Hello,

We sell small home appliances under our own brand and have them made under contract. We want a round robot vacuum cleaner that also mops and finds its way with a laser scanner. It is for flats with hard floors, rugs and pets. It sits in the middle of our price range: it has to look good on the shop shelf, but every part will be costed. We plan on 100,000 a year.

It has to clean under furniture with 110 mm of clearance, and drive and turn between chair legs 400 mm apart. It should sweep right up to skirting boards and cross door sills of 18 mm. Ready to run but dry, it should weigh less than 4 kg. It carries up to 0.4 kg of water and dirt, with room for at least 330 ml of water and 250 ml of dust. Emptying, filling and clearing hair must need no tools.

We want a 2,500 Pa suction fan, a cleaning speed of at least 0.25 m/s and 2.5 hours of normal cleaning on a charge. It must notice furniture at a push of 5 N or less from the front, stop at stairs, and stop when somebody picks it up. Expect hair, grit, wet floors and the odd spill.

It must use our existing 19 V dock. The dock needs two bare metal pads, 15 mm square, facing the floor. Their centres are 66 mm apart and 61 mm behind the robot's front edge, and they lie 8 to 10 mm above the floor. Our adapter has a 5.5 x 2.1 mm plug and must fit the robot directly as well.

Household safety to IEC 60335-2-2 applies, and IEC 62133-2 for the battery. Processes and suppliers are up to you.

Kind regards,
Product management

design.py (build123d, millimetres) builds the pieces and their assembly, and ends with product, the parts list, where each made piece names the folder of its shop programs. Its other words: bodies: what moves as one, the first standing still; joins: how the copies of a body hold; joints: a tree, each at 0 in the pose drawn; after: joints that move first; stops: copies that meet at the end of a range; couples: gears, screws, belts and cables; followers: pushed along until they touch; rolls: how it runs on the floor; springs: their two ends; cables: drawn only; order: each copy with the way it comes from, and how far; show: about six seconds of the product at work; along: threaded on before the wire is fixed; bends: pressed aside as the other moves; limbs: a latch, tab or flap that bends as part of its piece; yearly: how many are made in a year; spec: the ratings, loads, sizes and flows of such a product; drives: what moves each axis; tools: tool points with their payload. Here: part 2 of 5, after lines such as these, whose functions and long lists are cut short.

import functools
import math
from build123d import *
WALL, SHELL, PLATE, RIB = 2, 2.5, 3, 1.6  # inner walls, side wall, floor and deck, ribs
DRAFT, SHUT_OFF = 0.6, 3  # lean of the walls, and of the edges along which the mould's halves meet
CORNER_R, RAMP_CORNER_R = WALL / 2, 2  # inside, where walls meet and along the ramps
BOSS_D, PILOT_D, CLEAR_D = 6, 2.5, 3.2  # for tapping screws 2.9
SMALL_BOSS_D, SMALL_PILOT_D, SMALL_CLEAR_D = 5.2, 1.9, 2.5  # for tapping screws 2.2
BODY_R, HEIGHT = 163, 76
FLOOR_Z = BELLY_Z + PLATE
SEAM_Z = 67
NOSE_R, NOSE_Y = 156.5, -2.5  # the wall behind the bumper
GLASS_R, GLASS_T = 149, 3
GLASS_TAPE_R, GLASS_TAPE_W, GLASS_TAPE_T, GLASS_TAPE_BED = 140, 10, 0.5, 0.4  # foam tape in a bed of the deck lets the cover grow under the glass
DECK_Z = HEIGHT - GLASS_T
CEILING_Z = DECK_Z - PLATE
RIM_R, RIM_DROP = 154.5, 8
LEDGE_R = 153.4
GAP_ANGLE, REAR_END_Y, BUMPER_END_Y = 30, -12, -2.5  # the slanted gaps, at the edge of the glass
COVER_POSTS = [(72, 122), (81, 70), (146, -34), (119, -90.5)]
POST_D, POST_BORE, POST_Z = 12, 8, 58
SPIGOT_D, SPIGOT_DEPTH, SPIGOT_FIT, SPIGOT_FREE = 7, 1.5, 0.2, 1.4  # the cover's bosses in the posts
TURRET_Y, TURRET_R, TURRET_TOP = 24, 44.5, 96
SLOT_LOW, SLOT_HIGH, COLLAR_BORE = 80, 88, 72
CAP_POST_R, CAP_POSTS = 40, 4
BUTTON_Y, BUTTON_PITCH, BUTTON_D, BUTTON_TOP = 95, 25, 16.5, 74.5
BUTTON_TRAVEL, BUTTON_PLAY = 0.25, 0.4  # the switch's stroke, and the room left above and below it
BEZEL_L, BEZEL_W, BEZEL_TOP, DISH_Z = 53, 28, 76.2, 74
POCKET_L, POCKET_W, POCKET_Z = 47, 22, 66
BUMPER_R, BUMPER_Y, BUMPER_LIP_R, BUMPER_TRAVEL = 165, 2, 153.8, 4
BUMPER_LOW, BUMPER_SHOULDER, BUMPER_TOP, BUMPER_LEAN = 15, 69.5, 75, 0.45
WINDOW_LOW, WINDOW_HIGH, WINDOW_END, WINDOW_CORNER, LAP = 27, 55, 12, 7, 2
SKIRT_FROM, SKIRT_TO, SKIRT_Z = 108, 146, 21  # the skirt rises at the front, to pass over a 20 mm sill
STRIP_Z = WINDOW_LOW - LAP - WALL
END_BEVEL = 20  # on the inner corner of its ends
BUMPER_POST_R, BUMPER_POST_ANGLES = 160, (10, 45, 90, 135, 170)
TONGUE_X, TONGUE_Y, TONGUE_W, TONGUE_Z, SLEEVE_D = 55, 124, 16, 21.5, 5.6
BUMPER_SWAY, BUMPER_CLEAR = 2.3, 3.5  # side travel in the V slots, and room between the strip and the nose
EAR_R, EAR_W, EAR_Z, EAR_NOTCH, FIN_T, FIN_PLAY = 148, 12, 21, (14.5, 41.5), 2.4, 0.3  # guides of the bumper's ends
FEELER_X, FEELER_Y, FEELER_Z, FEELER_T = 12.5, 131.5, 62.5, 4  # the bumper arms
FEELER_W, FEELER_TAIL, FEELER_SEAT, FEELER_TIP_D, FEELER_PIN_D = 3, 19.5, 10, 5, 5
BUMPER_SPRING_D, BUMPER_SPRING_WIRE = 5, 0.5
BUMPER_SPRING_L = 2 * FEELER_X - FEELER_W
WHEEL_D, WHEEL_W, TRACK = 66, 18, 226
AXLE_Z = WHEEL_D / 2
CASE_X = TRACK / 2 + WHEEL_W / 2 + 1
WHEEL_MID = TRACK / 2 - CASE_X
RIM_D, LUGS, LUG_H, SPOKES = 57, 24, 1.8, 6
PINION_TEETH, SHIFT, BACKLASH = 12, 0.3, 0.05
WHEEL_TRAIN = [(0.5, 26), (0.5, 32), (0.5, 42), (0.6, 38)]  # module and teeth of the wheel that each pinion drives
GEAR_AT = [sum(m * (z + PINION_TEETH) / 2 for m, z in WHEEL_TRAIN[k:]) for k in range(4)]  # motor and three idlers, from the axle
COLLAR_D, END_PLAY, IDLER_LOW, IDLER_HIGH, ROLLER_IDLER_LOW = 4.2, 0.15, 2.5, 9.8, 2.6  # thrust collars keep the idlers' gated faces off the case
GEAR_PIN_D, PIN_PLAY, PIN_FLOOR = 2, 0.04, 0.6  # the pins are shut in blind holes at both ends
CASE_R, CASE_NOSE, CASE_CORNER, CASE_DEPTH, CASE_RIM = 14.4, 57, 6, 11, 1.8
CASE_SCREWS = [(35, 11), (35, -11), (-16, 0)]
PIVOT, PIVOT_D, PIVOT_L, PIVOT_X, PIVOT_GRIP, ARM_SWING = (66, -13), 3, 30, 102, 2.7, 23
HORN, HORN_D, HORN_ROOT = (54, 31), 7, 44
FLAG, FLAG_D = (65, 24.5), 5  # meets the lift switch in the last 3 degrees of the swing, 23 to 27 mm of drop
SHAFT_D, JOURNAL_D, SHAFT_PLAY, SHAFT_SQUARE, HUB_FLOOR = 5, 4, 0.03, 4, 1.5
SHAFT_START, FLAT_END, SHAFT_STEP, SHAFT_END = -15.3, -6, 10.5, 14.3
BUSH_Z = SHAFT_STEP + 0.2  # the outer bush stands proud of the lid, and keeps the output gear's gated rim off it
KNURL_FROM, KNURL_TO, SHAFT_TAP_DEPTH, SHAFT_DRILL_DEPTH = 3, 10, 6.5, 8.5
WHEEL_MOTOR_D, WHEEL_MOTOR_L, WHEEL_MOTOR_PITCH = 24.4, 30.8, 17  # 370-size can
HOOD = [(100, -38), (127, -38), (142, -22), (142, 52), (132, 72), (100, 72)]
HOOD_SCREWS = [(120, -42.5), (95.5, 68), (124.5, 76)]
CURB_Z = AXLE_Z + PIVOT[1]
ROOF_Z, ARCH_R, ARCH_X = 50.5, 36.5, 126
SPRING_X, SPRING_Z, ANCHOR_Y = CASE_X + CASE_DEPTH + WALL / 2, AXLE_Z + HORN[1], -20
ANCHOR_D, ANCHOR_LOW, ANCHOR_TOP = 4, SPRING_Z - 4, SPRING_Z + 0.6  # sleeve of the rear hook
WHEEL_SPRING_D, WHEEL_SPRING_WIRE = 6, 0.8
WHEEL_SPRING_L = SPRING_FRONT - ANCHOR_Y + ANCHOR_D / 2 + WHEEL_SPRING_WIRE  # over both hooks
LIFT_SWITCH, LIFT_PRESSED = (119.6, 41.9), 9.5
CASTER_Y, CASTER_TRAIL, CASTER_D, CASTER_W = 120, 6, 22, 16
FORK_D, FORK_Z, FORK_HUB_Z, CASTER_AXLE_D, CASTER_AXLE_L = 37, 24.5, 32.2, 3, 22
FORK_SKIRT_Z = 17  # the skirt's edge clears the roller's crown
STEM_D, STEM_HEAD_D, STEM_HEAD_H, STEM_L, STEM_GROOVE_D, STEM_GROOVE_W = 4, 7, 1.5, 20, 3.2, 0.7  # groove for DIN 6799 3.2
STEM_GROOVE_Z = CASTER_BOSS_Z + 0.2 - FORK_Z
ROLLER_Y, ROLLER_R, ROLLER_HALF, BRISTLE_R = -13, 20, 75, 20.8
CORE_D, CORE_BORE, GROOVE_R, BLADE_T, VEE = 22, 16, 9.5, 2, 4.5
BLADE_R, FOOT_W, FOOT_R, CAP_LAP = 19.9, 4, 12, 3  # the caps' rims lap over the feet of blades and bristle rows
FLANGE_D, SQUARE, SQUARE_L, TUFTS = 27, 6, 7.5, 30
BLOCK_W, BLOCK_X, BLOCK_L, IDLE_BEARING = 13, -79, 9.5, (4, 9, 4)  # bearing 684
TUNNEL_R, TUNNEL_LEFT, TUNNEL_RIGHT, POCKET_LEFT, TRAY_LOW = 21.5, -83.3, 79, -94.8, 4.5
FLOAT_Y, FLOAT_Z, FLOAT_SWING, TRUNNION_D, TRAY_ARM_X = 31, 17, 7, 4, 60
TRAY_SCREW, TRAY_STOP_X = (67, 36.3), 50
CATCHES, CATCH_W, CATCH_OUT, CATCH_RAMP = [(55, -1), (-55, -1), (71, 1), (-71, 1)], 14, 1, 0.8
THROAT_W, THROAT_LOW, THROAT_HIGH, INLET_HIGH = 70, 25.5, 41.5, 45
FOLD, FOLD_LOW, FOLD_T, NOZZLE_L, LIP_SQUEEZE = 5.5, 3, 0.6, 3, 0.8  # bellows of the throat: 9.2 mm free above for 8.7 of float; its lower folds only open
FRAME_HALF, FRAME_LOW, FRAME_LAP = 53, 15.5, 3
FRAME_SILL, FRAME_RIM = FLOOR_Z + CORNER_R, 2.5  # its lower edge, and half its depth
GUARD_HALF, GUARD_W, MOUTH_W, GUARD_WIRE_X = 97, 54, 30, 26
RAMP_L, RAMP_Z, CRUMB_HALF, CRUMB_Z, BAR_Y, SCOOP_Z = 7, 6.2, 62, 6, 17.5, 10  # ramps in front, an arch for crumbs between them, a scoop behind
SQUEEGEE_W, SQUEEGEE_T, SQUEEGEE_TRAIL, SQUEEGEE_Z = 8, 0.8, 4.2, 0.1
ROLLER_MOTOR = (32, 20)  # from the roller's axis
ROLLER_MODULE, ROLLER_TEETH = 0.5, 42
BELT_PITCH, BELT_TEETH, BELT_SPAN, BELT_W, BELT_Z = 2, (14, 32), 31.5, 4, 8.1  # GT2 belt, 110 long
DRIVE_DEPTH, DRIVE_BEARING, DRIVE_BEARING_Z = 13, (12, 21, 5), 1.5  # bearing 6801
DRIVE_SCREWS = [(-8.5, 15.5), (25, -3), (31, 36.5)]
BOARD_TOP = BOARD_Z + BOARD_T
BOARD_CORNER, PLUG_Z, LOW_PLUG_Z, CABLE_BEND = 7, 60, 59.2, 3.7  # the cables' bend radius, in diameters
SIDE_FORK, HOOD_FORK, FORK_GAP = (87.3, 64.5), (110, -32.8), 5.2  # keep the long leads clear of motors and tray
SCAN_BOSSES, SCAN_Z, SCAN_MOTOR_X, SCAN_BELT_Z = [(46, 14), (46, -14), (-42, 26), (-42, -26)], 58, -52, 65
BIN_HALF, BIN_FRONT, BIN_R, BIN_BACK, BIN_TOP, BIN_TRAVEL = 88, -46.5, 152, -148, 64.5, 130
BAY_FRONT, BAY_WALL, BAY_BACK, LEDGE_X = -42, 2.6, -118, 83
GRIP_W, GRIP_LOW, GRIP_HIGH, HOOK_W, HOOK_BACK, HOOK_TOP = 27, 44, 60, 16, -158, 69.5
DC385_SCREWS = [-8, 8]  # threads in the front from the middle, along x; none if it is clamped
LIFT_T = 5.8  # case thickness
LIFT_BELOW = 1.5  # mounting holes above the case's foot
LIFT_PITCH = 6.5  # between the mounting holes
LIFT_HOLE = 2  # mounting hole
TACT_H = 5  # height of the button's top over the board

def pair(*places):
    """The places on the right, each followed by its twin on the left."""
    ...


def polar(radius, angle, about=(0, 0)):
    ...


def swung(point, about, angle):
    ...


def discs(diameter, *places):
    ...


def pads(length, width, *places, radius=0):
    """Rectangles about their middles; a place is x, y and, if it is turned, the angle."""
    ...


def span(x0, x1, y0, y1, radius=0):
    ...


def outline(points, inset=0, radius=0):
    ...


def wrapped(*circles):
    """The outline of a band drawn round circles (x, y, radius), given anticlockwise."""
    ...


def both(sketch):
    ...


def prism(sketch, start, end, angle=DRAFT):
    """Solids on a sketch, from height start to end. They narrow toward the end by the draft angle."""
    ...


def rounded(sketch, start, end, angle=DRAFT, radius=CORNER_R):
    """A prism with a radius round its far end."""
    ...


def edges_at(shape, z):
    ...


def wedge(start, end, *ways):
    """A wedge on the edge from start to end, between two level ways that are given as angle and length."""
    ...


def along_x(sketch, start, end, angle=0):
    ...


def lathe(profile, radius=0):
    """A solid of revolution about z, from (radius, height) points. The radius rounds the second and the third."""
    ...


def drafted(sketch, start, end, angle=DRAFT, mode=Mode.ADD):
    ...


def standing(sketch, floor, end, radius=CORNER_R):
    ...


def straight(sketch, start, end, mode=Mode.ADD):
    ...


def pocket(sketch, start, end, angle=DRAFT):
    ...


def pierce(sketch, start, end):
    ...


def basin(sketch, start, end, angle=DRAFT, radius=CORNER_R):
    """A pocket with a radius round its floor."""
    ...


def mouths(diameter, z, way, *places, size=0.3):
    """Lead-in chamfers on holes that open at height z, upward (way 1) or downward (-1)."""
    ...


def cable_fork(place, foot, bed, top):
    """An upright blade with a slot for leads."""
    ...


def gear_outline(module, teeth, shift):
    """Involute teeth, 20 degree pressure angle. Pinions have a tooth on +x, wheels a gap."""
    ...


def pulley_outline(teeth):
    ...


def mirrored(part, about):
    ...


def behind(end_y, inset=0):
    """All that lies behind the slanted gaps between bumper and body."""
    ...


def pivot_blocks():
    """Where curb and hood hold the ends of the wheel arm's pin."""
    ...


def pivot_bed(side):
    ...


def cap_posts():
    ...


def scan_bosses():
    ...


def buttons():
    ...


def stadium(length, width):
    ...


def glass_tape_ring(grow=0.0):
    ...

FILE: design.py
def make_top_cover():
    seat_r, shoulder, turret = GLASS_R + 0.3, HEIGHT - RIM_DROP, (0, TURRET_Y)
    with BuildPart(mode=Mode.PRIVATE) as skin:
        add(lathe([(0, SEAM_Z), (LEDGE_R, SEAM_Z), (LEDGE_R, SEAM_Z + WALL), (GLASS_R - 0.4, SEAM_Z + WALL), (GLASS_R - 0.5, DECK_Z), (0, DECK_Z)]))
        rim = lathe([(0, SEAM_Z), (BODY_R, SEAM_Z), (BODY_R, shoulder), (RIM_R, HEIGHT), (seat_r, HEIGHT), (seat_r, DECK_Z), (0, DECK_Z)])
        add(rim & prism(behind(REAR_END_Y), SEAM_Z, HEIGHT))
    with BuildPart() as cover:
        add(skin.part)
        pocket(discs(2 * (GLASS_R - 0.4 - WALL)), SEAM_Z, CEILING_Z)
        hollow = lathe([(0, SEAM_Z), (BODY_R - WALL - 0.4, SEAM_Z), (RIM_R - 0.9, HEIGHT - WALL), (seat_r + WALL, HEIGHT - WALL), (seat_r + WALL - 0.1, CEILING_Z), (0, CEILING_Z)])
        add(hollow & prism(behind(REAR_END_Y, WALL), SEAM_Z, HEIGHT), mode=Mode.SUBTRACT)
        # screw bosses and the catch of the container's latch
        with BuildPart():
            drafted(discs(SPIGOT_D, *pair(*COVER_POSTS)), POST_Z + 0.5, DECK_Z + 2, -DRAFT)
            drafted(discs(SPIGOT_D, *pair(*COVER_POSTS)), POST_Z + 0.5, POST_Z, 45)
            straight(span(-HOOK_W / 2 - 2, HOOK_W / 2 + 2, HOOK_BACK - 0.2, -BODY_R + 1.5), SEAM_Z, HOOK_TOP + 1)
            add(lathe([(0, POST_Z), (BODY_R - 1, POST_Z), (BODY_R - 1, shoulder), (RIM_R - 0.5, HEIGHT - 1), (seat_r + 1, HEIGHT - 1), (seat_r + 1, DECK_Z - 1), (0, DECK_Z - 1)]), mode=Mode.INTERSECT)
        drafted(discs(BOSS_D + 0.3, *scan_bosses()), CEILING_Z, SCAN_Z + WALL)
        # posts that end the tray's float, and that keep the lift switches on their pegs
        drafted(discs(4.5, *pair((TRAY_STOP_X, ROLLER_Y))), CEILING_Z, swung((ROLLER_Y, ROLLER_R), (FLOAT_Y, FLOAT_Z), -FLOAT_SWING)[1] + TUNNEL_R + WALL)
        drafted(discs(4, *pair((LIFT_SWITCH[0], LIFT_SWITCH[1] + LIFT_BELOW))), CEILING_Z, ROOF_Z + LIFT_T + 0.2)
        # ribs over the container
        with BuildSketch() as ribs:
            with Locations((0, -92)):
                with GridLocations(40, 0, 4, 1):
                    Rectangle(1.3, 88)
                with GridLocations(0, 30, 1, 3):
                    Rectangle(160, 1.3)
        drafted(ribs.sketch, CEILING_Z, SEAM_Z)
        pocket(glass_tape_ring(1), DECK_Z, DECK_Z - GLASS_TAPE_BED)  # bed of the glass's tape
        # collar of the turret
        drafted(discs(2 * TURRET_R, turret), DECK_Z, SLOT_LOW)
        pocket(discs(2 * (TURRET_R - WALL), turret), CEILING_Z, SLOT_LOW - WALL)
        pierce([*discs(COLLAR_BORE, turret).faces(), *discs(SMALL_CLEAR_D, *cap_posts()).faces()], SLOT_LOW - WALL, SLOT_LOW)
        # pocket of the buttons
        drafted(stadium(POCKET_L + 2 * WALL, POCKET_W + 2 * WALL), CEILING_Z, POCKET_Z - WALL)
        pocket(stadium(POCKET_L, POCKET_W), DECK_Z, POCKET_Z)
        pierce([*discs(5, *buttons()).faces(), *discs(SMALL_CLEAR_D, (0, BUTTON_Y)).faces()], POCKET_Z - WALL, POCKET_Z)
        pocket(discs(PILOT_D, *pair(*COVER_POSTS[:-1])), POST_Z, CEILING_Z + 0.5)
        pocket(discs(PILOT_D, *pair(COVER_POSTS[-1])), POST_Z, DECK_Z)
        pocket(discs(PILOT_D, *scan_bosses()), SCAN_Z + WALL, CEILING_Z)
    return cover.part


def make_top_plate():
    with BuildPart() as glass:
        with BuildSketch():
            Circle(GLASS_R)
            with Locations((0, TURRET_Y)):
                Circle(TURRET_R + 0.3, mode=Mode.SUBTRACT)
            add(stadium(BEZEL_L + 1, BEZEL_W + 1), mode=Mode.SUBTRACT)
        extrude(amount=GLASS_T)
        chamfer(glass.faces().sort_by(Axis.Z)[-1].outer_wire().edges(), 0.5)
    return glass.part


def make_glass_tape():
    with BuildPart() as tape:
        straight(glass_tape_ring(), 0, GLASS_TAPE_T)
    return tape.part


def make_turret_cap():
    with BuildPart() as cap:
        drafted(discs(2 * TURRET_R), SLOT_HIGH, TURRET_TOP, 1)
        fillet(cap.edges().sort_by(Axis.Z)[-1], 2)
        basin(discs(2 * (TURRET_R - WALL)), SLOT_HIGH, TURRET_TOP - WALL, 1)
        with PolarLocations(0, CAP_POSTS, 45):
            drafted(wrapped((CAP_POST_R, 0, 2.5), (TURRET_R - 2.2, 0, 1.5)), TURRET_TOP - WALL, SLOT_LOW)
        with PolarLocations(CAP_POST_R, CAP_POSTS, 45):
            pocket(discs(SMALL_PILOT_D), SLOT_LOW, TURRET_TOP - 2.5)
    return cap.part


def make_button_bezel():
    with BuildPart() as bezel:
        straight(stadium(BEZEL_L, BEZEL_W), DECK_Z, BEZEL_TOP - 0.8)
        drafted(stadium(BEZEL_L, BEZEL_W), BEZEL_TOP - 0.8, BEZEL_TOP, 45)
        pocket(stadium(BEZEL_L - 3, BEZEL_W - 3), BEZEL_TOP, DISH_Z, 42)
        straight(stadium(POCKET_L - 0.3, POCKET_W - 0.3), DISH_Z - WALL, DECK_Z)
        drafted(discs(SMALL_BOSS_D, (0, BUTTON_Y)), DISH_Z - WALL, POCKET_Z)
        pierce(discs(BUTTON_D + 0.4, *buttons()), DISH_Z - WALL, DISH_Z)
        pocket(discs(SMALL_PILOT_D, (0, BUTTON_Y)), POCKET_Z, DISH_Z - 1.5)
    return bezel.part


def make_button():
    r, flange, foot, tip = BUTTON_D / 2, DISH_Z - WALL - BUTTON_PLAY, POCKET_Z + BUTTON_TRAVEL + BUTTON_PLAY, BOARD_TOP + TACT_H
    with BuildPart() as button:
        with BuildSketch(Plane.XZ):
            Polygon((0, tip), (1.4, tip), (1.55, BUTTON_TOP - 1.5), (r - 1.4, BUTTON_TOP - 1.5), (r - 1.3, foot), (r - 0.1, foot), (r, flange - 1.2), (r + 1, flange - 1.2),
                    (r + 1, flange), (r, flange), (r, BUTTON_TOP - 0.4), (r - 0.4, BUTTON_TOP), (0, BUTTON_TOP), align=None)
        revolve()
    return button.part


# ---------------------------------------------------------------- bumper, about its own centre

def bumper_r(z, inset=0.0):
    return BUMPER_R - inset - BUMPER_LEAN * (z - WINDOW_LOW) / (BUMPER_SHOULDER - WINDOW_LOW)


def bumper_posts():
    return [polar(BUMPER_POST_R, a) for a in BUMPER_POST_ANGLES]


def bumper_room():
    """The room inside the bumper's wall and under its lip."""
    top = BUMPER_SHOULDER - 1.2
    room = lathe([(0, BUMPER_LOW), (bumper_r(BUMPER_LOW, WALL), BUMPER_LOW), (bumper_r(top, WALL), top), (BUMPER_LIP_R, BUMPER_TOP - WALL), (0, BUMPER_TOP - WALL)])
    return room.fillet(CORNER_R, edges_at(room, top))


def bumper_end(z, inset):
    """Where the slanted face of the bumper's right end crosses its wall."""
    gap, r = math.radians(GAP_ANGLE), bumper_r(z, inset)
    face = GLASS_R * math.sin(gap) + (BUMPER_END_Y - BUMPER_Y) * math.cos(gap) + (z - WINDOW_LOW + LAP) * math.tan(math.radians(DRAFT))
    return *polar(r, 90 - GAP_ANGLE - math.degrees(math.acos(face / r))), z


def bumper_bevels():
    """Take the inner corner off each end, so that the mould parts along its diagonal"""
    bevel = wedge(bumper_end(WINDOW_LOW, 0.15), bumper_end(BUMPER_SHOULDER - WALL, WALL), (180 - GAP_ANGLE - END_BEVEL, 40), (270, 40))
    return [bevel, bevel.mirror(Plane.YZ)]


def window_opening(inset=0.0):
    lean = (WINDOW_HIGH - BUMPER_LOW) * math.tan(math.radians(SHUT_OFF))
    with BuildSketch(Plane.YZ) as side:
        Polygon((WINDOW_END + inset - lean, BUMPER_LOW), (180, BUMPER_LOW), (180, WINDOW_HIGH - inset), (WINDOW_END + inset, WINDOW_HIGH - inset), align=None)
        fillet(side.vertices().group_by(Axis.Y)[-1].sort_by(Axis.X)[0], WINDOW_CORNER)
    return Solid.extrude(Pos(-180, 0, 0) * side.sketch.face(), (360, 0, 0))


def make_bumper_shell():
    foot = WINDOW_LOW - LAP
    with BuildPart() as shell:
        with BuildSketch(Plane.XZ) as profile:
            Polygon((BUMPER_LIP_R, WINDOW_LOW), (BUMPER_R, WINDOW_LOW), (bumper_r(BUMPER_SHOULDER), BUMPER_SHOULDER), (BUMPER_LIP_R, BUMPER_TOP), align=None)
            fillet(profile.vertices().sort_by(Axis.Y)[2], 2)
        revolve()
        add([bumper_room(), window_opening()], mode=Mode.SUBTRACT)
        add(prism(discs(2 * bumper_r(WINDOW_HIGH, 0.95)), WINDOW_HIGH, WINDOW_HIGH + LAP, 0) & prism(span(-180, 180, WINDOW_END + WINDOW_CORNER, 180), 0, HEIGHT, 0), mode=Mode.SUBTRACT)  # lap of the window
        with BuildPart():  # posts for the lower strip, tied to the wall above the window
            drafted(discs(4.4, *bumper_posts()), foot, BUMPER_TOP, -DRAFT)
            drafted(pads(3, 1.6, *[(*polar(BUMPER_POST_R + 2, a), a) for a in BUMPER_POST_ANGLES]), WINDOW_HIGH + LAP + 0.2, BUMPER_TOP, -DRAFT)
            add(lathe([(0, foot), (BUMPER_R - 1, foot), (BUMPER_R - 1.4, BUMPER_SHOULDER - 0.6), (BUMPER_LIP_R, BUMPER_TOP - 1), (0, BUMPER_TOP - 1)]), mode=Mode.INTERSECT)
        pocket(discs(SMALL_PILOT_D, *bumper_posts()), foot, foot + 9)
        pocket(behind(BUMPER_END_Y - BUMPER_Y), foot, HEIGHT, -DRAFT)
        add(bumper_bevels(), mode=Mode.SUBTRACT)
    return shell.part


def window_lap():
    return prism(discs(2 * bumper_r(WINDOW_HIGH, 1.05)), WINDOW_HIGH - 0.1, WINDOW_HIGH + LAP - 0.1, 0) & prism(span(-180, 180, WINDOW_END + WINDOW_CORNER + 0.5, 180), WINDOW_HIGH - 0.1, HEIGHT, SHUT_OFF)


def make_bumper_window():
    foot = WINDOW_LOW - LAP + 0.1
    with BuildPart() as window:
        add(lathe([(0, WINDOW_LOW), (BUMPER_R - 0.1, WINDOW_LOW), (bumper_r(WINDOW_HIGH, 0.1), WINDOW_HIGH), (0, WINDOW_HIGH)]))
        straight(discs(2 * (BUMPER_R - 1.05)), foot, WINDOW_LOW)
        add(window_opening(0.1), mode=Mode.INTERSECT)
        add(window_lap())
        add(window_room(), mode=Mode.SUBTRACT)
    return window.part


def window_room():
    head = WINDOW_HIGH + LAP - 0.1
    return lathe([(0, BUMPER_LOW), (bumper_r(BUMPER_LOW, 2.15), BUMPER_LOW), (bumper_r(head, 2.15), head), (0, head)])


def make_bumper_strip():
    """Its V slots centre it on two posts. A blow on one side turns it about the other post, and so works the arm on the side of the blow."""
    deck, inner, slot_y = STRIP_Z + WALL, BUMPER_POST_R - 2.8, TONGUE_Y - BUMPER_Y
    with BuildSketch() as fin:
        add(span(EAR_R + 0.2, EAR_R + 0.2 + FIN_T, 1 - EAR_W / 2, EAR_W / 2 - 1) + span(EAR_R + 1, NOSE_R, -FIN_T / 2, FIN_T / 2))
        fillet(fin.vertices().group_by(Axis.X)[1].sort_by(Axis.Y)[1:3], CORNER_R)
    with BuildPart() as strip:
        with BuildSketch(Plane.XZ):
            Polygon((inner, STRIP_Z), (BUMPER_R - 2.4, STRIP_Z), (BUMPER_R - 2.25, BUMPER_LOW), (BUMPER_R - 1.2, BUMPER_LOW), (BUMPER_R - 0.1, BUMPER_LOW + 4), (BUMPER_R, deck), (BUMPER_R, WINDOW_LOW),
                    (BUMPER_R - 0.95, WINDOW_LOW), (BUMPER_R - 0.95, deck), (BUMPER_R - 2.25, deck), (BUMPER_R - 2.25, WINDOW_LOW), (BUMPER_R - 3.4, WINDOW_LOW), (BUMPER_R - 3.4, deck), (inner, deck), align=None)
        revolve()
        pocket(behind(BUMPER_END_Y - BUMPER_Y), WINDOW_LOW, BUMPER_LOW, -DRAFT)
        add(along_x(outline([(SKIRT_FROM, BUMPER_LOW), (180, BUMPER_LOW), (180, SKIRT_Z), (SKIRT_TO, SKIRT_Z)]), -180, 180), mode=Mode.SUBTRACT)
        pierce(discs(2 * (NOSE_R + BUMPER_CLEAR), (0, NOSE_Y - BUMPER_Y)), STRIP_Z, deck)
        with BuildSketch(mode=Mode.PRIVATE) as tongues:
            with Locations(*pair((TONGUE_X, slot_y + 24))):
                SlotCenterToCenter(48, TONGUE_W, rotation=90)
            Circle(inner + 2, mode=Mode.INTERSECT)
            with Locations(*pair((TONGUE_X, slot_y))):
                add(wrapped(*[(x, y, SLEEVE_D / 2 + 0.2) for x, y in ((0, 0.2), *pair((BUMPER_SWAY, BUMPER_TRAVEL - 0.2)))]), mode=Mode.SUBTRACT)
        drafted(tongues.sketch, deck, TONGUE_Z)
        with Locations(*[Rot(0, 0, BUMPER_POST_ANGLES[end]) for end in (0, -1)]):  # ears: runners on the chassis' sill, a fin under the cover's ledge
            straight(span(EAR_R + 0.1, BUMPER_POST_R + 1, 1 - EAR_W / 2, EAR_W / 2 - 1), STRIP_Z, deck)
            drafted([span(EAR_R, BUMPER_R - 1.5, side * (EAR_W / 2 - WALL), side * EAR_W / 2).face() for side in (1, -1)], deck, EAR_Z)
            drafted(fin.sketch, deck, SEAM_Z - FIN_PLAY)
        pierce(pads(6, 7, *[(*polar(BUMPER_POST_R, a), a) for a in BUMPER_POST_ANGLES]), deck, WINDOW_LOW)
        pierce(discs(SMALL_CLEAR_D, *bumper_posts()), STRIP_Z, deck)
    return strip.part


def feeler_tip():
    reach = bumper_r(FEELER_Z + FEELER_T, WALL) - FEELER_TIP_D / 2
    return TONGUE_X - FEELER_X, math.sqrt(reach ** 2 - TONGUE_X ** 2) + BUMPER_Y - FEELER_Y


@functools.cache
def make_right_bumper_arm():
    tip = feeler_tip()
    elbow = (tip[0], 4)
    with BuildPart() as arm:
        with BuildSketch():
            Circle(4.5)
            add(wrapped((0, 0, 2.2), (*elbow, 1.8)))
            add(wrapped((*elbow, 1.8), (*tip, FEELER_W / 2)))
            add(discs(FEELER_TIP_D, tip))
            add(span(-FEELER_W / 2, FEELER_W / 2, -FEELER_TAIL - 1, 0))
            Circle(FEELER_PIN_D / 2 + 0.12, mode=Mode.SUBTRACT)
        extrude(amount=FEELER_T)
        drafted(pads(FEELER_W - 0.2, 1.3, (0, -FEELER_TAIL)), 0, -3.5)  # flag for the optical switch
        with Locations((-FEELER_W / 2, -FEELER_SEAT, FEELER_T / 2)):
            Cylinder(1.8, 2.5, rotation=(0, -90, 0), align=(Align.CENTER, Align.CENTER, Align.MIN))  # peg of the spring
    return arm.part


def make_left_bumper_arm():
    return mirrored(make_right_bumper_arm(), Plane.YZ)


def coil(diameter, wire, length):
    with BuildPart() as spring:
        with BuildSketch():
            Circle(diameter / 2)
            Circle(diameter / 2 - wire, mode=Mode.SUBTRACT)
        extrude(amount=length)
    return spring.part


def make_bumper_spring():
    return coil(BUMPER_SPRING_D, BUMPER_SPRING_WIRE, BUMPER_SPRING_L)


# ---------------------------------------------------------------- wheel modules: x forward, y up, z outward from the gear case's inner face

def case_outline(inset=0.0):
    x, y = CASE_NOSE - CASE_CORNER, CASE_R - CASE_CORNER
    return wrapped((0, 0, CASE_R - inset), (x, -y, CASE_CORNER - inset), (x, y, CASE_CORNER - inset))

def pivot_lug(inset=0.0):
    return wrapped((CASE_NOSE - CASE_CORNER - 1, -7, CASE_CORNER - inset), (*PIVOT, 3.8 - inset))


def idler_places():
    return [(x, 0) for x in GEAR_AT[1:]]


def wheel_motor_screws():
    return [(GEAR_AT[0], side * WHEEL_MOTOR_PITCH / 2) for side in (1, -1)]


@functools.cache
def make_right_gear_case():
    inboard, outboard = PIVOT_X + PIVOT_GRIP + 0.3 - CASE_X, PIVOT_X + PIVOT_L - PIVOT_GRIP - 0.3 - CASE_X
    with BuildPart() as case:
        with BuildSketch():
            add(case_outline())
            add(pivot_lug())
            add(wrapped((CASE_NOSE + 1, 0, FLAG_D), (*FLAG, FLAG_D / 2)))  # flag for the lift switch
            add(discs(SMALL_BOSS_D, *CASE_SCREWS))
        extrude(amount=WALL)
        drafted(pivot_lug(), WALL, outboard)  # two ribs tie the pivot tube to the case's wall
        pocket(pivot_lug(CASE_RIM), outboard, WALL)
        drafted(case_outline(), WALL, CASE_DEPTH)
        basin(case_outline(CASE_RIM), CASE_DEPTH, WALL)
        drafted(discs(SMALL_BOSS_D, *CASE_SCREWS), WALL, CASE_DEPTH)
        drafted(discs(7, PIVOT), 0, inboard)  # pivot tube
        drafted(discs(7, PIVOT), WALL, outboard)
        standing(discs(13), 0, -4)  # seat of the bush, which the output gear keeps on its shoulder
        add(lathe([(9.2, 0), (9.25, -4), (10.45, -4), (10.5, 0)]))  # labyrinth ring
        pierce(discs(9), -3, WALL)
        pierce(discs(6.5), -4, -3)
        mouths(9, WALL, 1)
        pierce(discs(PIVOT_D + 0.15, PIVOT), -5, outboard)  # spring and weight take up the play
        pocket(discs(PIVOT_D + 0.15, PIVOT), -5, inboard, -DRAFT)
        straight(discs(COLLAR_D, *idler_places()[::2]), WALL, IDLER_LOW - END_PLAY)
        pierce(discs(GEAR_PIN_D + PIN_PLAY, *idler_places()), PIN_FLOOR, IDLER_LOW)
        pierce([*discs(6.5, (GEAR_AT[0], 0)).faces(), *discs(2.8, *wheel_motor_screws()).faces()], 0, WALL)
        pocket(discs(SMALL_PILOT_D, *CASE_SCREWS), CASE_DEPTH, WALL + 2)
    return case.part


def make_left_gear_case():
    return mirrored(make_right_gear_case(), Plane.XZ)


@functools.cache
def make_right_case_lid():
    top, rear = CASE_DEPTH + WALL, HORN[0] - HORN_D / 2
    with BuildPart() as lid:
        with BuildSketch(Plane.XY.offset(CASE_DEPTH)):
            add(case_outline(0.1))
            add(discs(SMALL_BOSS_D, *CASE_SCREWS))
            Polygon((HORN_ROOT, CASE_R - 1), (CASE_NOSE - 1, CASE_R - 4), (CASE_NOSE, HORN[1] + 2), (rear, HORN[1] + 3), (rear, HORN[1] - 3), align=None)  # horn; its top falls away under the cover's rim
            add(discs(2.6, (HORN[0] - 0.3, HORN[1])), mode=Mode.SUBTRACT)  # eye of the spring
        extrude(amount=WALL)
        straight(discs(12), top, top + 3)
        pierce(discs(8), CASE_DEPTH, BUSH_Z + 4)
        mouths(8, CASE_DEPTH, -1)
        straight(discs(5, *idler_places()), top, top + PIN_FLOOR)
        straight(discs(COLLAR_D, idler_places()[1]), IDLER_HIGH + END_PLAY, CASE_DEPTH)
        pierce(discs(GEAR_PIN_D + PIN_PLAY, *idler_places()), IDLER_HIGH, top - 0.2)
        pierce(discs(SMALL_CLEAR_D, *CASE_SCREWS), CASE_DEPTH, top)
    return lid.part


def make_left_case_lid():
    return mirrored(make_right_case_lid(), Plane.XZ)


def pinion(module, bore, start, end):
    with BuildPart() as gear:
        straight(gear_outline(module, PINION_TEETH, SHIFT), start, end)
        pierce(discs(bore), start, end)
        mouths(bore, start, -1, size=0.2)
    return gear.part


def make_wheel_pinion():
    return pinion(WHEEL_TRAIN[0][0], 1.95, 2.2, 5.7)


def stepped_idler(stage, wheel, small):
    """A wheel and the next stage's pinion in one piece. The pinion ends in a thrust collar; the wheel runs on a collar of the case."""
    with BuildPart() as gear:
        straight(gear_outline(*WHEEL_TRAIN[stage], -SHIFT), *wheel)
        straight(gear_outline(WHEEL_TRAIN[stage + 1][0], PINION_TEETH, SHIFT), *small)
        straight(discs(COLLAR_D), wheel[0], CASE_DEPTH - END_PLAY if small > wheel else WALL + END_PLAY)
        pierce(discs(GEAR_PIN_D + 0.12), WALL, CASE_DEPTH)
    return gear.part


def make_first_idler():
    return stepped_idler(0, (IDLER_LOW, 5.5), (5.5, 10.5))


def make_second_idler():
    return stepped_idler(1, (6.3, IDLER_HIGH), (IDLER_LOW, 6.3))


def make_third_idler():
    return stepped_idler(2, (IDLER_LOW, 5.8), (5.8, 10.5))


def make_output_gear():
    with BuildPart() as gear:
        straight(gear_outline(*WHEEL_TRAIN[3], -SHIFT), 6.3, SHAFT_STEP)
        pierce(discs(17), 8.6, SHAFT_STEP)
        drafted(discs(7.4), 6.3, WALL + 0.2)
        straight(discs(8), 8.6, SHAFT_STEP)
        pierce(discs(SHAFT_D - 0.08), WALL, CASE_DEPTH)  # the shaft's knurl bites into it
        mouths(SHAFT_D - 0.08, WALL + 0.2, -1)
    return gear.part


def shaft_profile():
    r, journal, edge = (SHAFT_D - SHAFT_PLAY) / 2, (JOURNAL_D - SHAFT_PLAY) / 2, 0.3
    return [(r - edge, SHAFT_START), (r, SHAFT_START + edge), (r, SHAFT_STEP - edge), (r - edge, SHAFT_STEP), (journal, SHAFT_STEP), (journal, SHAFT_END - edge), (journal - edge, SHAFT_END)]


def make_wheel_shaft():
    with BuildPart() as shaft:
        with BuildSketch(Plane.XZ):
            Polygon((0, SHAFT_START), *shaft_profile(), (0, SHAFT_END), align=None)
        revolve()
        with PolarLocations(0, 4):
            pierce(span(SHAFT_SQUARE / 2, SHAFT_D, -SHAFT_D, SHAFT_D), SHAFT_START, FLAT_END)
        pierce(discs(2.5), SHAFT_START, SHAFT_START + SHAFT_TAP_DEPTH)  # M2.5
        pierce(discs(2.05), SHAFT_START, SHAFT_START + SHAFT_DRILL_DEPTH)
    return shaft.part


def rim_profile():
    r, half = RIM_D / 2, WHEEL_W / 2
    return [(r - 0.15, WHEEL_MID - half), (r, WHEEL_MID - 1), (r + 1, WHEEL_MID - 1), (r + 1, WHEEL_MID + 1), (r, WHEEL_MID + 1), (r - 0.15, WHEEL_MID + half)]


@functools.cache
def make_wheel_hub():
    inner, outer, bore = WHEEL_MID - WHEEL_W / 2, WHEEL_MID + WHEEL_W / 2, RIM_D - 3.8
    with BuildPart() as hub:
        add(lathe([(0, inner), *rim_profile(), (0, outer)]))
        basin(discs(bore), inner, WHEEL_MID - 1)
        basin(discs(bore), outer, WHEEL_MID + 1)
        drafted(discs(10), WHEEL_MID, SHAFT_START - HUB_FLOOR)
        drafted(discs(10), WHEEL_MID, FLAT_END - 0.2)
        for radius in (7.2, 11.3):  # labyrinth rings
            add(lathe([(radius, WHEEL_MID), (radius + 1.4, WHEEL_MID), (radius + 1.3, outer), (radius + 0.1, outer)]))
        with PolarLocations(0, SPOKES):
            drafted(span(4.5, bore / 2 + 0.5, -0.7, 0.7), WHEEL_MID, SHAFT_START + 0.5)
        with BuildSketch(mode=Mode.PRIVATE) as flatted:
            Circle(SHAFT_D / 2 + 0.02)
            Rectangle(SHAFT_SQUARE + 0.06, SHAFT_SQUARE + 0.06, mode=Mode.INTERSECT)
        pocket(flatted.sketch, SHAFT_START, outer, -DRAFT)
        pierce(discs(2.8), inner, SHAFT_START)
    return hub.part


def make_tyre():
    inner, outer, base = WHEEL_MID - WHEEL_W / 2, WHEEL_MID + WHEEL_W / 2, WHEEL_D / 2 - LUG_H
    with BuildSketch() as row:
        Circle(WHEEL_D / 2)
        with PolarLocations(base + LUG_H, LUGS):
            Rectangle(2 * LUG_H, 3, mode=Mode.SUBTRACT)
    with BuildPart() as tyre:
        drafted(row.sketch, WHEEL_MID, outer)
        drafted(Rot(0, 0, 180 / LUGS) * row.sketch, WHEEL_MID, inner)
        add(lathe([(0, inner), *rim_profile(), (0, outer)]), mode=Mode.SUBTRACT)
    return tyre.part


def horn_stop():
    """Where the horn's rear edge meets the end of the hood's slot, with the wheel right down."""
    (y0, z0), (y1, z1) = [swung(p, PIVOT, ARM_SWING) for p in ((HORN_ROOT, CASE_R - 1), (HORN[0] - HORN_D / 2, HORN[1] - 3))]
    return min(y0 + (y1 - y0) * (z - AXLE_Z - z0) / (z1 - z0) for z in (ROOF_Z, ROOF_Z - WALL))


def motor_notch():
    return prism(pads(6, 30.4, (HOOD[0][0] + 1, GEAR_AT[0] - 2.5)), AXLE_Z + WHEEL_MOTOR_D / 2 + 1, CURB_Z, -SHUT_OFF)


def lift_pegs():
    return [(LIFT_SWITCH[0] + side * LIFT_PITCH / 2, LIFT_SWITCH[1]) for side in (1, -1)]


@functools.cache
def make_right_wheel_hood():
    x0, anchor = HOOD[0][0], (SPRING_X, ANCHOR_Y)

    def arch(inset):
        drum = Solid.make_cylinder(ARCH_R - inset, 60, Plane((x0 - 10, 0, AXLE_Z), z_dir=(1, 0, 0)))
        return (drum & prism(span(x0 + inset, ARCH_X - inset, -50, 50), CURB_Z, HEIGHT)) - prism(span(0, 180, -50, 50), -10, ROOF_Z - 3, 0)

    with BuildPart() as hood:
        drafted(outline(HOOD), CURB_Z, ROOF_Z)
        add(arch(0))
        fillet(hood.edges(Select.NEW), CORNER_R)
        for x, y in HOOD_SCREWS:  # ears
            straight(wrapped((x, y, 3.7), (max(x, x0 + 3.9), min(max(y, HOOD[0][1] + 3.9), HOOD[-1][1] - 3.9), 3.6)), CURB_Z, CURB_Z + WALL)
        basin(outline(HOOD, WALL, 1.5), CURB_Z, ROOF_Z - WALL)
        drafted(pivot_blocks(), CURB_Z, ROOF_Z - WALL, -DRAFT)
        drafted(span(x0 + 0.35, x0 + 0.35 + RIB, 18, HOOD[-1][1] - 1), ROOF_Z, ROOF_Z + 6)  # lintel over the motor
        with BuildPart():
            cable_fork((*HOOD_FORK, 90), ROOF_Z - 1, ROOF_Z + 4, PLUG_Z + 2)
        room = arch(WALL)
        add([room.fillet(CORNER_R, room.edges().filter_by(GeomType.ELLIPSE)), motor_notch(), pivot_bed(1)], mode=Mode.SUBTRACT)
        straight(span(CASE_X + 1.2, SPRING_X, -1, 1), AXLE_Z + CASE_R, ROOF_Z - WALL)  # upper stop of the arm
        pierce(span(SPRING_X - 1.4, SPRING_X + 1.4, horn_stop(), CASE_NOSE + 0.6), ROOF_Z - WALL - CORNER_R, ROOF_Z)  # slot of the horn
        pierce(span(CASE_X - 0.5, CASE_X + WALL + 0.5, swung(FLAG, PIVOT, ARM_SWING)[0] - FLAG_D / 2 - 0.6, FLAG[0] + FLAG_D / 2 + 0.6), ROOF_Z - WALL, ROOF_Z)  # slot of the flag
        drafted(discs(BOSS_D + 0.3, anchor), ROOF_Z, ANCHOR_LOW)
        drafted(discs(ANCHOR_D, anchor), ANCHOR_LOW, ANCHOR_TOP)
        gusset = outline([(ANCHOR_Y - 7, ROOF_Z), (ANCHOR_Y + 34, ROOF_Z), (ANCHOR_Y, ROOF_Z + 8)])
        add(along_x(gusset, SPRING_X - 2, SPRING_X + 2) & prism(pads(RIB, 80, anchor), ROOF_Z, HEIGHT))
        straight(discs(LIFT_HOLE - 0.12, *lift_pegs()), ROOF_Z, ROOF_Z + LIFT_T - 1)
        pocket(discs(SMALL_PILOT_D, anchor), ANCHOR_TOP, ROOF_Z + 3)
        pierce(discs(CLEAR_D, *HOOD_SCREWS), CURB_Z, CURB_Z + WALL)
    return hood.part


def make_left_wheel_hood():
    return mirrored(make_right_wheel_hood(), Plane.YZ)


def make_wheel_spring():
    hook = WHEEL_SPRING_D - WHEEL_SPRING_WIRE
    with BuildPart() as spring:
        with BuildSketch(Plane.XZ):
            with Locations((0, WHEEL_SPRING_L / 2)):
                SlotOverall(WHEEL_SPRING_L, WHEEL_SPRING_D - 0.1, rotation=90)
                SlotOverall(WHEEL_SPRING_L - 2 * WHEEL_SPRING_WIRE + 0.1, hook - WHEEL_SPRING_WIRE + 0.1, rotation=90, mode=Mode.SUBTRACT)
        extrude(amount=WHEEL_SPRING_WIRE / 2, both=True)
        with Locations((0, 0, hook)):
            add(coil(WHEEL_SPRING_D, WHEEL_SPRING_WIRE, WHEEL_SPRING_L - 2 * hook))
    return spring.part


# ---------------------------------------------------------------- caster

def make_caster_fork():
    cheek_x = CASTER_W / 2 + 0.4
    with BuildPart() as fork:
        drafted(discs(FORK_D), FORK_SKIRT_Z, FORK_Z + WALL, 1)
        fillet(fork.edges().sort_by(Axis.Z)[-1], 3)
        pocket(discs(FORK_D - 2 * WALL - 0.6), FORK_SKIRT_Z, FORK_Z, 1)
        drafted(discs(8.5), FORK_Z + WALL, FORK_HUB_Z)
        with BuildPart():  # cheeks
            drafted(both(span(cheek_x, CASTER_AXLE_L / 2 + 0.3, -CASTER_TRAIL - 5, 8)), FORK_Z, CASTER_D / 2 - 4)
            add(Plane.YZ * prism(wrapped((-CASTER_TRAIL, CASTER_D / 2, 3.8), (1, FORK_Z, 6.5), (-CASTER_TRAIL, FORK_Z, 4.6)), -20, 20, 0), mode=Mode.INTERSECT)
        pierce(discs(STEM_D - 0.08), FORK_Z, FORK_HUB_Z)
        with Locations((0, -CASTER_TRAIL, CASTER_D / 2)):
            Cylinder(CASTER_AXLE_D / 2 - 0.03, FORK_D, rotation=(0, 90, 0), mode=Mode.SUBTRACT)
    return fork.part


def make_caster_roller():
    r, half = CASTER_D / 2, CASTER_W / 2
    with BuildPart() as roller:
        with BuildSketch(Plane.XZ):
            with BuildLine():
                ThreePointArc((r - 2, -half + 0.4), (r, 0), (r - 2, half - 0.4))
                Polyline((r - 2, half - 0.4), (r - 3.3, half - 0.4), (r - 3.4, 1), (3.5, 1), (3.4, half), (CASTER_AXLE_D / 2 + 0.1, half), (CASTER_AXLE_D / 2 + 0.1, -half),
                         (3.4, -half), (3.5, -1), (r - 3.4, -1), (r - 3.3, -half + 0.4), (r - 2, -half + 0.4))
            make_face()
        revolve()
    return roller.part


def make_caster_stem():
    with BuildPart() as stem:
        straight(discs(STEM_HEAD_D), -STEM_HEAD_H, 0)
        straight(discs(STEM_D), 0, STEM_L)
        chamfer(stem.edges().sort_by(Axis.Z)[-1], 0.4)
        add(lathe([(STEM_GROOVE_D / 2, STEM_GROOVE_Z), (STEM_D, STEM_GROOVE_Z), (STEM_D, STEM_GROOVE_Z + STEM_GROOVE_W), (STEM_GROOVE_D / 2, STEM_GROOVE_Z + STEM_GROOVE_W)]), mode=Mode.SUBTRACT)
    return stem.part


# ---------------------------------------------------------------- main roller, along x

def chevron(thickness, inner, outer, half=ROLLER_HALF):
    """A V-shaped wall on top of the roller, between two radii. Its ends lead, and sweep the dirt to the middle."""
    middle = [(-half, VEE), (0, -VEE), (half, VEE)]
    plan = outline([(x, y - thickness / 2) for x, y in middle] + [(x, y + thickness / 2) for x, y in middle[::-1]])
    return (prism(plan, 0, outer + 1, 0) & along_x(discs(2 * outer), -half - 1, half + 1)) - along_x(discs(2 * inner), -half - 1, half + 1)


def make_roller_core():
    with BuildPart() as core:
        add(along_x(discs(CORE_D), -ROLLER_HALF, ROLLER_HALF))
        for side in (1, -1):
            add(along_x(discs(CORE_BORE), side * ROLLER_HALF, 0, DRAFT), mode=Mode.SUBTRACT)
        for angle, width in ((0, FOOT_W), (90, BLADE_T + 0.1)):  # beds of the blades, and of the bristle rows
            with Locations(Rot(angle, 0, 0), Rot(angle + 180, 0, 0)):
                add(chevron(width, GROOVE_R, CORE_D), mode=Mode.SUBTRACT)
    return core.part


def make_roller_blade():
    with BuildPart() as blade:
        add(chevron(BLADE_T, CORE_D / 2, BLADE_R))
        pierce(pads(4, 2 * ROLLER_R, *pair((GUARD_WIRE_X, 0))), ROLLER_R - 5, ROLLER_R)  # clear of the guard's wires
        pierce(pads(2 * CAP_LAP + 0.6, 2 * ROLLER_R, *pair((ROLLER_HALF, 0))), 0, ROLLER_R)
        add(chevron(FOOT_W, GROOVE_R, FOOT_R))
    return blade.part


def roller_cap():
    """Flange and spigot of an end cap; z points away from the roller."""
    with BuildPart() as cap:
        drafted(discs(FLANGE_D), WALL, -CAP_LAP)
        pierce(discs(2 * FOOT_R + 0.1), -CAP_LAP, 0)
        drafted(discs(CORE_BORE - 0.06), 0, -4)
        pocket(discs(CORE_BORE - 3), -4, 0)
    return cap.part


def make_drive_cap():
    with BuildPart() as cap:
        add(roller_cap())
        drafted(pads(SQUARE, SQUARE, radius=0.8), WALL, WALL + SQUARE_L)
        chamfer(cap.faces().sort_by(Axis.Z)[-1].edges(), 0.6)
        pocket(discs(3), 0, SQUARE_L)
    return cap.part


def make_idle_cap():
    with BuildPart() as cap:
        add(roller_cap())
        drafted(discs(8), 0, -4)
        straight(discs(7), WALL, WALL + 2.2)
        straight(discs(5.6), WALL + 2.2, WALL + 2.5)  # bears on the inner ring only
        pierce(discs(IDLE_BEARING[0] - 0.06), -4, WALL + 2.5)
    return cap.part


def arched(radius, drop):
    """A round top on two upright sides, about the origin."""
    with BuildSketch() as sketch:
        Circle(radius)
        Rectangle(2 * radius, 2 * radius, align=(Align.CENTER, Align.MAX), mode=Mode.SUBTRACT)
        Rectangle(2 * radius, drop, align=(Align.CENTER, Align.MAX))
    return sketch.sketch


def make_bearing_block():
    with BuildPart() as block:
        drafted(arched(BLOCK_W / 2, BLOCK_W / 2), BLOCK_L, 0)
        pierce(discs(IDLE_BEARING[1] - 0.09), 0, IDLE_BEARING[2] + 0.5)
        pocket(discs(IDLE_BEARING[1] - 1.6), IDLE_BEARING[2] + 0.5, BLOCK_L - 1.5)
        mouths(IDLE_BEARING[1], 0, -1)
    return block.part


# ---------------------------------------------------------------- roller tray, about the roller's axis in y

def catch_places(out):
    return [(x, side * out) for x, side in CATCHES]


@functools.cache
def tunnel_room():
    def bore(radius, left, right):
        plan = prism(span(left, right, -radius - 0.2, radius + 0.2), TRAY_LOW, 60)
        return plan & (Pos(0, 0, ROLLER_R) * along_x(arched(radius + 0.05, ROLLER_R), -120, 120) + prism(span(-120, 120, -50, 50), 0, ROLLER_R, 0))

    with BuildPart() as room:
        add(bore(TUNNEL_R, TUNNEL_LEFT - 0.4, TUNNEL_RIGHT + 2))
        add(bore(BLOCK_W / 2 + 0.1, POCKET_LEFT, TUNNEL_LEFT + 2))
        add(rounded(span(-THROAT_W / 2 - 1, THROAT_W / 2 + 1, -TUNNEL_R - 0.2, 0), TRAY_LOW, THROAT_HIGH + 0.5))
    return room.part


def throat_outline(folds=0, grow=0.0):
    wide, low = folds * FOLD + grow, folds * FOLD_LOW + grow
    return span(-THROAT_W / 2 - wide, THROAT_W / 2 + wide, THROAT_LOW - low, THROAT_HIGH - 0.5 + wide, 3 + low)


def throat_bore(reach):
    return Plane.XZ * prism(throat_outline(grow=-1.5), TUNNEL_R - 1, reach, 0)


def make_roller_tray():
    outer, nest, pivot = TUNNEL_R + WALL, BLOCK_W / 2 + 0.1 + WALL, FLOAT_Y - ROLLER_Y
    with BuildPart() as tray:
        for radius, left, right in ((outer, TUNNEL_LEFT - WALL - 0.2, TUNNEL_RIGHT + 1), (nest, POCKET_LEFT - WALL, TUNNEL_LEFT)):
            add(Pos(0, 0, ROLLER_R) * along_x(arched(radius, ROLLER_R - FLOAT_Z), -120, 120) & prism(span(left, right, -30, 30), FLOAT_Z, 60))
            drafted(span(left, right, -radius, radius), FLOAT_Z, TRAY_LOW)
        drafted(span(-THROAT_W / 2 - 1 - WALL, THROAT_W / 2 + 1 + WALL, -outer, 0), FLOAT_Z, THROAT_HIGH + 0.5 + WALL)  # hood of the throat
        drafted(pads(CATCH_W, 2 * CATCH_OUT, *catch_places(outer)), FLOAT_Z, TRAY_LOW)
        with BuildPart():  # arms, whose heels rest on the chassis floor
            arms = both(span(TRAY_ARM_X - 1.5, TRAY_ARM_X + 1.5, outer - 1.5, pivot + 5))
            drafted(arms, FLOAT_Z, FLOOR_Z)
            drafted(arms, FLOAT_Z, FLOAT_Z + 6)
            side = outline([(outer - 2, FLOOR_Z), (pivot - 9, FLOOR_Z), (pivot + 2, FLOAT_Z - 3), (pivot + 3.5, FLOAT_Z), (pivot + 2, FLOAT_Z + 3), (outer - 2, FLOAT_Z + 5)])
            add(along_x(side, -80, 80), mode=Mode.INTERSECT)
        for sign in (1, -1):
            add(along_x(discs(TRUNNION_D, (pivot, FLOAT_Z)), sign * TRAY_ARM_X, sign * (TRAY_SCREW[0] + 3.5)))
        add(Plane.XZ * prism(throat_outline(grow=-0.4), outer - 1, outer + NOZZLE_L - 0.3, 0))  # nozzle, over which the bellows is stretched
        add([tunnel_room(), throat_bore(outer + NOZZLE_L)], mode=Mode.SUBTRACT)
        pocket(span(-CRUMB_HALF - WALL - 0.3, CRUMB_HALF + WALL + 0.3, 0, 30), TRAY_LOW, CRUMB_Z + WALL + 0.1)  # for the guard's arch
        pierce(span(TUNNEL_RIGHT, 100, -30, 30), 0, 60)
    return tray.part


def throat_band(inner, outer):
    """Between two outlines, each given by its folds and what it is grown by."""
    with BuildSketch() as band:
        add(throat_outline(*outer))
        add(throat_outline(*inner), mode=Mode.SUBTRACT)
    return band.sketch


def make_throat_seal():
    """30 Shore A: a cuff on the tray's nozzle, two folds that roll as the tray floats, a groove that buttons into the frame and a lip on the container. z points rearward from the roller's axis."""
    seat, wall = ROLLER_Y - BAY_FRONT + (BAY_WALL + WALL) / 2, ROLLER_Y - BIN_FRONT
    cuff, trough, crest, flange = TUNNEL_R + WALL, TUNNEL_R + WALL + 0.8, wall - 1.5, 1.9
    with BuildPart() as seal:
        straight(throat_band((0, -0.5), (0, FOLD_T)), cuff, cuff + NOZZLE_L)
        straight(throat_band((0, 0), (0, FOLD_T)), cuff, crest)
        straight(throat_band((0, 0), (1, 0)), crest - FOLD_T, crest)
        straight(throat_band((1, -FOLD_T), (1, 0)), trough, crest)
        straight(throat_band((1, -FOLD_T), (2, 0)), trough, trough + FOLD_T)
        straight(throat_band((2, -FOLD_T), (2, 0)), trough, seat)
        straight(throat_band((2, -FOLD_T), (2, 0.7)), seat - WALL - 0.8, seat - WALL)  # bead
        straight(throat_band((2, -FOLD_T), (2, flange)), seat, seat + 1)
        drafted(throat_outline(2, flange), seat + 1, wall + LIP_SQUEEZE + 1, -30)
        pocket(throat_outline(2, flange - 1.1), seat + 1, wall + LIP_SQUEEZE + 1, -30)
        add(rearward(0, ROLLER_Y, 0).inverse() * prism(span(-BIN_HALF, BIN_HALF, BIN_BACK, BIN_FRONT - LIP_SQUEEZE), BIN_TOP, FLOOR_Z), mode=Mode.SUBTRACT)  # the lip follows the wall's draft
    return seal.part


def frame_grooves(reach):
    """The bay's wall on both sides of the throat's frame, with 0.1 of play."""
    return [Rot(-90, 0, 0) * prism(span(side * FRAME_HALF, side * reach, -BAY_WALL / 2 - 0.1, BAY_WALL / 2 + 0.1), FLOOR_Z, HEIGHT) for side in (1, -1)]


def make_throat_frame():
    """Slides down into a notch of the bay's wall. x across, y up, z rearward from the middle of that wall."""
    rim, edge = FRAME_RIM, FRAME_HALF + FRAME_LAP
    with BuildPart() as frame:
        straight(span(-FRAME_HALF, FRAME_HALF, FRAME_LOW, CEILING_Z - 0.1), -WALL / 2, WALL / 2)
        straight(both(span(FRAME_HALF - 2.4, edge, FRAME_LOW, SEAM_Z - 1)), -rim, rim)
        straight(span(-FRAME_HALF, FRAME_HALF, FRAME_LOW, FRAME_LOW + 2), WALL / 2, rim)
        straight(span(-FRAME_HALF, FRAME_HALF, FRAME_SILL, FRAME_LOW), BAY_WALL / 2, rim)  # sill, behind the wall
        straight(span(1 - FRAME_HALF, FRAME_HALF - 1, THROAT_HIGH + 2 * FOLD + 4, THROAT_HIGH + 2 * FOLD + 4 + RIB), -WALL / 2, -WALL / 2 - 2.9)
        add(frame_grooves(edge + 1), mode=Mode.SUBTRACT)
        pierce(throat_outline(2, 0.05), -WALL / 2, WALL / 2)
    return frame.part


def guard_windows(grow=0.0):
    """Behind the snap arms. They grow toward the arms."""
    return pads(CATCH_W - 4, 2.6 + grow, *catch_places(TUNNEL_R + WALL + CATCH_OUT + 0.25 - 1.3 + grow / 2))


def guard_ramps():
    return both(span(CRUMB_HALF, GUARD_HALF - 3, GUARD_W / 2, GUARD_W / 2 + RAMP_L))


def wire_beds():
    return pads(1.05, MOUTH_W + 12.2, *pair((GUARD_WIRE_X, 0)))


def make_roller_guard():
    low, arm, nose = TRAY_LOW - WALL, TUNNEL_R + WALL + CATCH_OUT + 0.25, FLOAT_Z + CATCH_RAMP
    mouth, front, bar_top, scoop_half = MOUTH_W / 2, GUARD_W / 2, CRUMB_Z + WALL, ROLLER_HALF + 0.8
    with BuildPart() as guard:
        with BuildSketch(Plane.XY.offset(low)):
            RectangleRounded(2 * GUARD_HALF, GUARD_W, 3)
            RectangleRounded(2 * (ROLLER_HALF + 2.8), MOUTH_W, 2, mode=Mode.SUBTRACT)
            add(span(-CRUMB_HALF, CRUMB_HALF, 0, front), mode=Mode.SUBTRACT)
        extrude(amount=WALL)
        with BuildPart():  # the front bar arches over three ways for crumbs, between skids that carry the wires
            bar = outline([(mouth, low), (front, low), (front, TRAY_LOW), (front - 0.1, bar_top), (BAR_Y, bar_top), (BAR_Y, CRUMB_Z), (mouth, TRAY_LOW)])
            add(along_x(bar, -CRUMB_HALF - WALL, CRUMB_HALF + WALL) & prism(pads(2 * (CRUMB_HALF + WALL), 80), low, 30))
            add(along_x(outline([(front - 5, low), (front + 1, low), (front + 1, CRUMB_Z + 1.3)]), -CRUMB_HALF, CRUMB_HALF), mode=Mode.SUBTRACT)
            pocket([*span(2 - GUARD_WIRE_X, GUARD_WIRE_X - 2, 0, 40).faces(), *both(span(GUARD_WIRE_X + 2, CRUMB_HALF, 0, 40))], low, CRUMB_Z)
        ramp = outline([(front, low), (front + RAMP_L, RAMP_Z), (front + RAMP_L, RAMP_Z + 1.1), (front, TRAY_LOW)])
        add(along_x(ramp, -GUARD_HALF, GUARD_HALF) & prism(guard_ramps(), 0, 10, 0))
        drafted(span(-scoop_half, scoop_half, 0.35 - TUNNEL_R, -mouth), TRAY_LOW, SCOOP_Z)  # scoop, from the mouth's edge up to the tunnel's wall
        add(along_x(outline([(-mouth, low + 0.6), (-mouth, SCOOP_Z), (1.3 - TUNNEL_R, SCOOP_Z)]), -scoop_half, scoop_half), mode=Mode.SUBTRACT)
        profile = [(arm, TRAY_LOW), (arm + 1.6, TRAY_LOW), (arm + 1.2, nose + 2.8), (arm + 0.2, nose + 2.8), (arm - 0.95, nose + 0.4), (arm - 0.95, nose), (arm - 0.95 + CATCH_RAMP, FLOAT_Z)]
        for x, side in CATCHES:  # snap arms; their 45 degree ramps let go at about 11 N each
            hook = outline([(side * y, z) for y, z in profile])
            add(along_x(hook, x - 10, x + 10) & prism(pads(CATCH_W - 4, 80, (x, 0)), TRAY_LOW, 30, SHUT_OFF))
        pierce(guard_windows(), low, TRAY_LOW)
        drafted(span(BLOCK_X - BLOCK_L + 1, BLOCK_X - BLOCK_L + 3, -5.5, 5.5), TRAY_LOW, ROLLER_R - BLOCK_W / 2)  # holds the bearing block up
        drafted(span(BLOCK_X - BLOCK_L - 2.2, BLOCK_X - BLOCK_L - 0.1, -5.5, 5.5), TRAY_LOW, ROLLER_R)  # and the roller in its socket
        straight(pads(1.4, 6, *[(x, side * (TUNNEL_R - 3.1)) for x in (TUNNEL_LEFT + 0.5, TUNNEL_RIGHT - 0.9) for side in (1, -1)]), TRAY_LOW, TRAY_LOW + 3)  # lugs that locate it in the tunnel
        pierce(wire_beds(), low, low + 1.05)
    return guard.part


def squeegee_profile():
    """A foot under the guard, and a thin lip that trails from the mouth's edge."""
    top, under = TRAY_LOW - WALL, TRAY_LOW - WALL - SQUEEGEE_T
    return [(0, top), (-SQUEEGEE_W, top), (-SQUEEGEE_W, under), (1.4 - SQUEEGEE_TRAIL, under), (-SQUEEGEE_TRAIL - 1.2, SQUEEGEE_Z), (-SQUEEGEE_TRAIL, SQUEEGEE_Z)]


def make_squeegee():
    with BuildPart() as strip:
        with BuildSketch(Plane.YZ):
            Polygon(*squeegee_profile(), align=None)
        extrude(amount=ROLLER_HALF, both=True)
    return strip.part


# ---------------------------------------------------------------- roller drive: x forward, y up from the roller's axis, z outward

def roller_idler_place():
    reach, mesh = math.hypot(*ROLLER_MOTOR), ROLLER_MODULE * (ROLLER_TEETH + PINION_TEETH) / 2
    return polar(BELT_SPAN, math.degrees(math.atan2(ROLLER_MOTOR[1], ROLLER_MOTOR[0]) + math.acos((reach ** 2 + BELT_SPAN ** 2 - mesh ** 2) / (2 * reach * BELT_SPAN))))


def roller_mesh_angle():
    x, y = roller_idler_place()
    return math.degrees(math.atan2(ROLLER_MOTOR[1] - y, ROLLER_MOTOR[0] - x))


def roller_motor_screws():
    return [polar(x, roller_mesh_angle() + 90, ROLLER_MOTOR) for x in DC385_SCREWS]


def drive_outline(inset=0.0):
    return wrapped((0, 0, 14.5 - inset), (*ROLLER_MOTOR, 13 - inset), (*roller_idler_place(), 13.4 - inset))


def make_roller_gear_case():
    _, seat, width = DRIVE_BEARING
    with BuildPart() as case:
        with BuildSketch():
            add(arched(TUNNEL_R + WALL, ROLLER_R - TRAY_LOW))  # end wall of the tunnel
            add(drive_outline())
            add(discs(SMALL_BOSS_D, *DRIVE_SCREWS))
        extrude(amount=WALL)
        drafted(drive_outline(), WALL, DRIVE_DEPTH)
        basin(drive_outline(CASE_RIM), DRIVE_DEPTH, WALL)
        drafted(discs(SMALL_BOSS_D, *DRIVE_SCREWS), WALL, DRIVE_DEPTH)
        standing(discs(seat + 5.4), WALL, DRIVE_BEARING_Z + width)
        with BuildSketch() as lip:  # enters the tunnel
            Circle(TUNNEL_R - 0.1)
            Circle(TUNNEL_R - 1.3, mode=Mode.SUBTRACT)
            Rectangle(60, 30, align=(Align.CENTER, Align.MAX), mode=Mode.SUBTRACT)
        extrude(amount=-1.5)
        with BuildSketch(mode=Mode.PRIVATE) as ribbed:  # twelve crush ribs take up the moulding's scatter
            Circle(seat / 2 + 0.2)
            with PolarLocations(seat / 2 + 0.455, 12):
                Rectangle(1, 1.4, mode=Mode.SUBTRACT)
        pocket(ribbed.sketch, DRIVE_BEARING_Z, DRIVE_BEARING_Z + 3.5, -DRAFT)
        pocket(discs(seat + 0.6), DRIVE_BEARING_Z + 3.5, DRIVE_BEARING_Z + width, -3)  # lead-in
        pocket(discs(seat - 2.5), DRIVE_BEARING_Z, 0, 3)
        pierce([*discs(10.1, ROLLER_MOTOR).faces(), *discs(2.8, *roller_motor_screws()).faces()], 0, WALL)
        straight(discs(COLLAR_D, roller_idler_place()), WALL, ROLLER_IDLER_LOW - END_PLAY)
        pierce(discs(GEAR_PIN_D + PIN_PLAY, roller_idler_place()), PIN_FLOOR, ROLLER_IDLER_LOW)
        pocket(discs(SMALL_PILOT_D, *DRIVE_SCREWS), DRIVE_DEPTH, WALL + 2)
    return case.part


def make_roller_gear_cover():
    with BuildPart() as cover:
        with BuildSketch(Plane.XY.offset(DRIVE_DEPTH)):
            add(drive_outline(0.1))
            add(discs(SMALL_BOSS_D, *DRIVE_SCREWS))
            Circle(2.15, mode=Mode.SUBTRACT)
            add(discs(SMALL_CLEAR_D, *DRIVE_SCREWS), mode=Mode.SUBTRACT)
        extrude(amount=WALL)
        straight(discs(5, roller_idler_place()), DRIVE_DEPTH + WALL, DRIVE_DEPTH + WALL + PIN_FLOOR)
        pierce(discs(GEAR_PIN_D + PIN_PLAY, roller_idler_place()), DRIVE_DEPTH, DRIVE_DEPTH + WALL - 0.2)
    return cover.part


def make_roller_pinion():
    return pinion(ROLLER_MODULE, 2.25, 2.4, 6.2)


def make_roller_idler():
    with BuildPart() as idler:
        straight(gear_outline(ROLLER_MODULE, ROLLER_TEETH, -SHIFT), ROLLER_IDLER_LOW, 6)
        straight(discs(11), 6, BELT_Z - 0.3)
        straight(pulley_outline(BELT_TEETH[0]), BELT_Z - 0.3, DRIVE_DEPTH - 0.5)
        straight(discs(COLLAR_D), BELT_Z, DRIVE_DEPTH - END_PLAY)
        pierce(discs(GEAR_PIN_D + 0.12), WALL, DRIVE_DEPTH)
    return idler.part
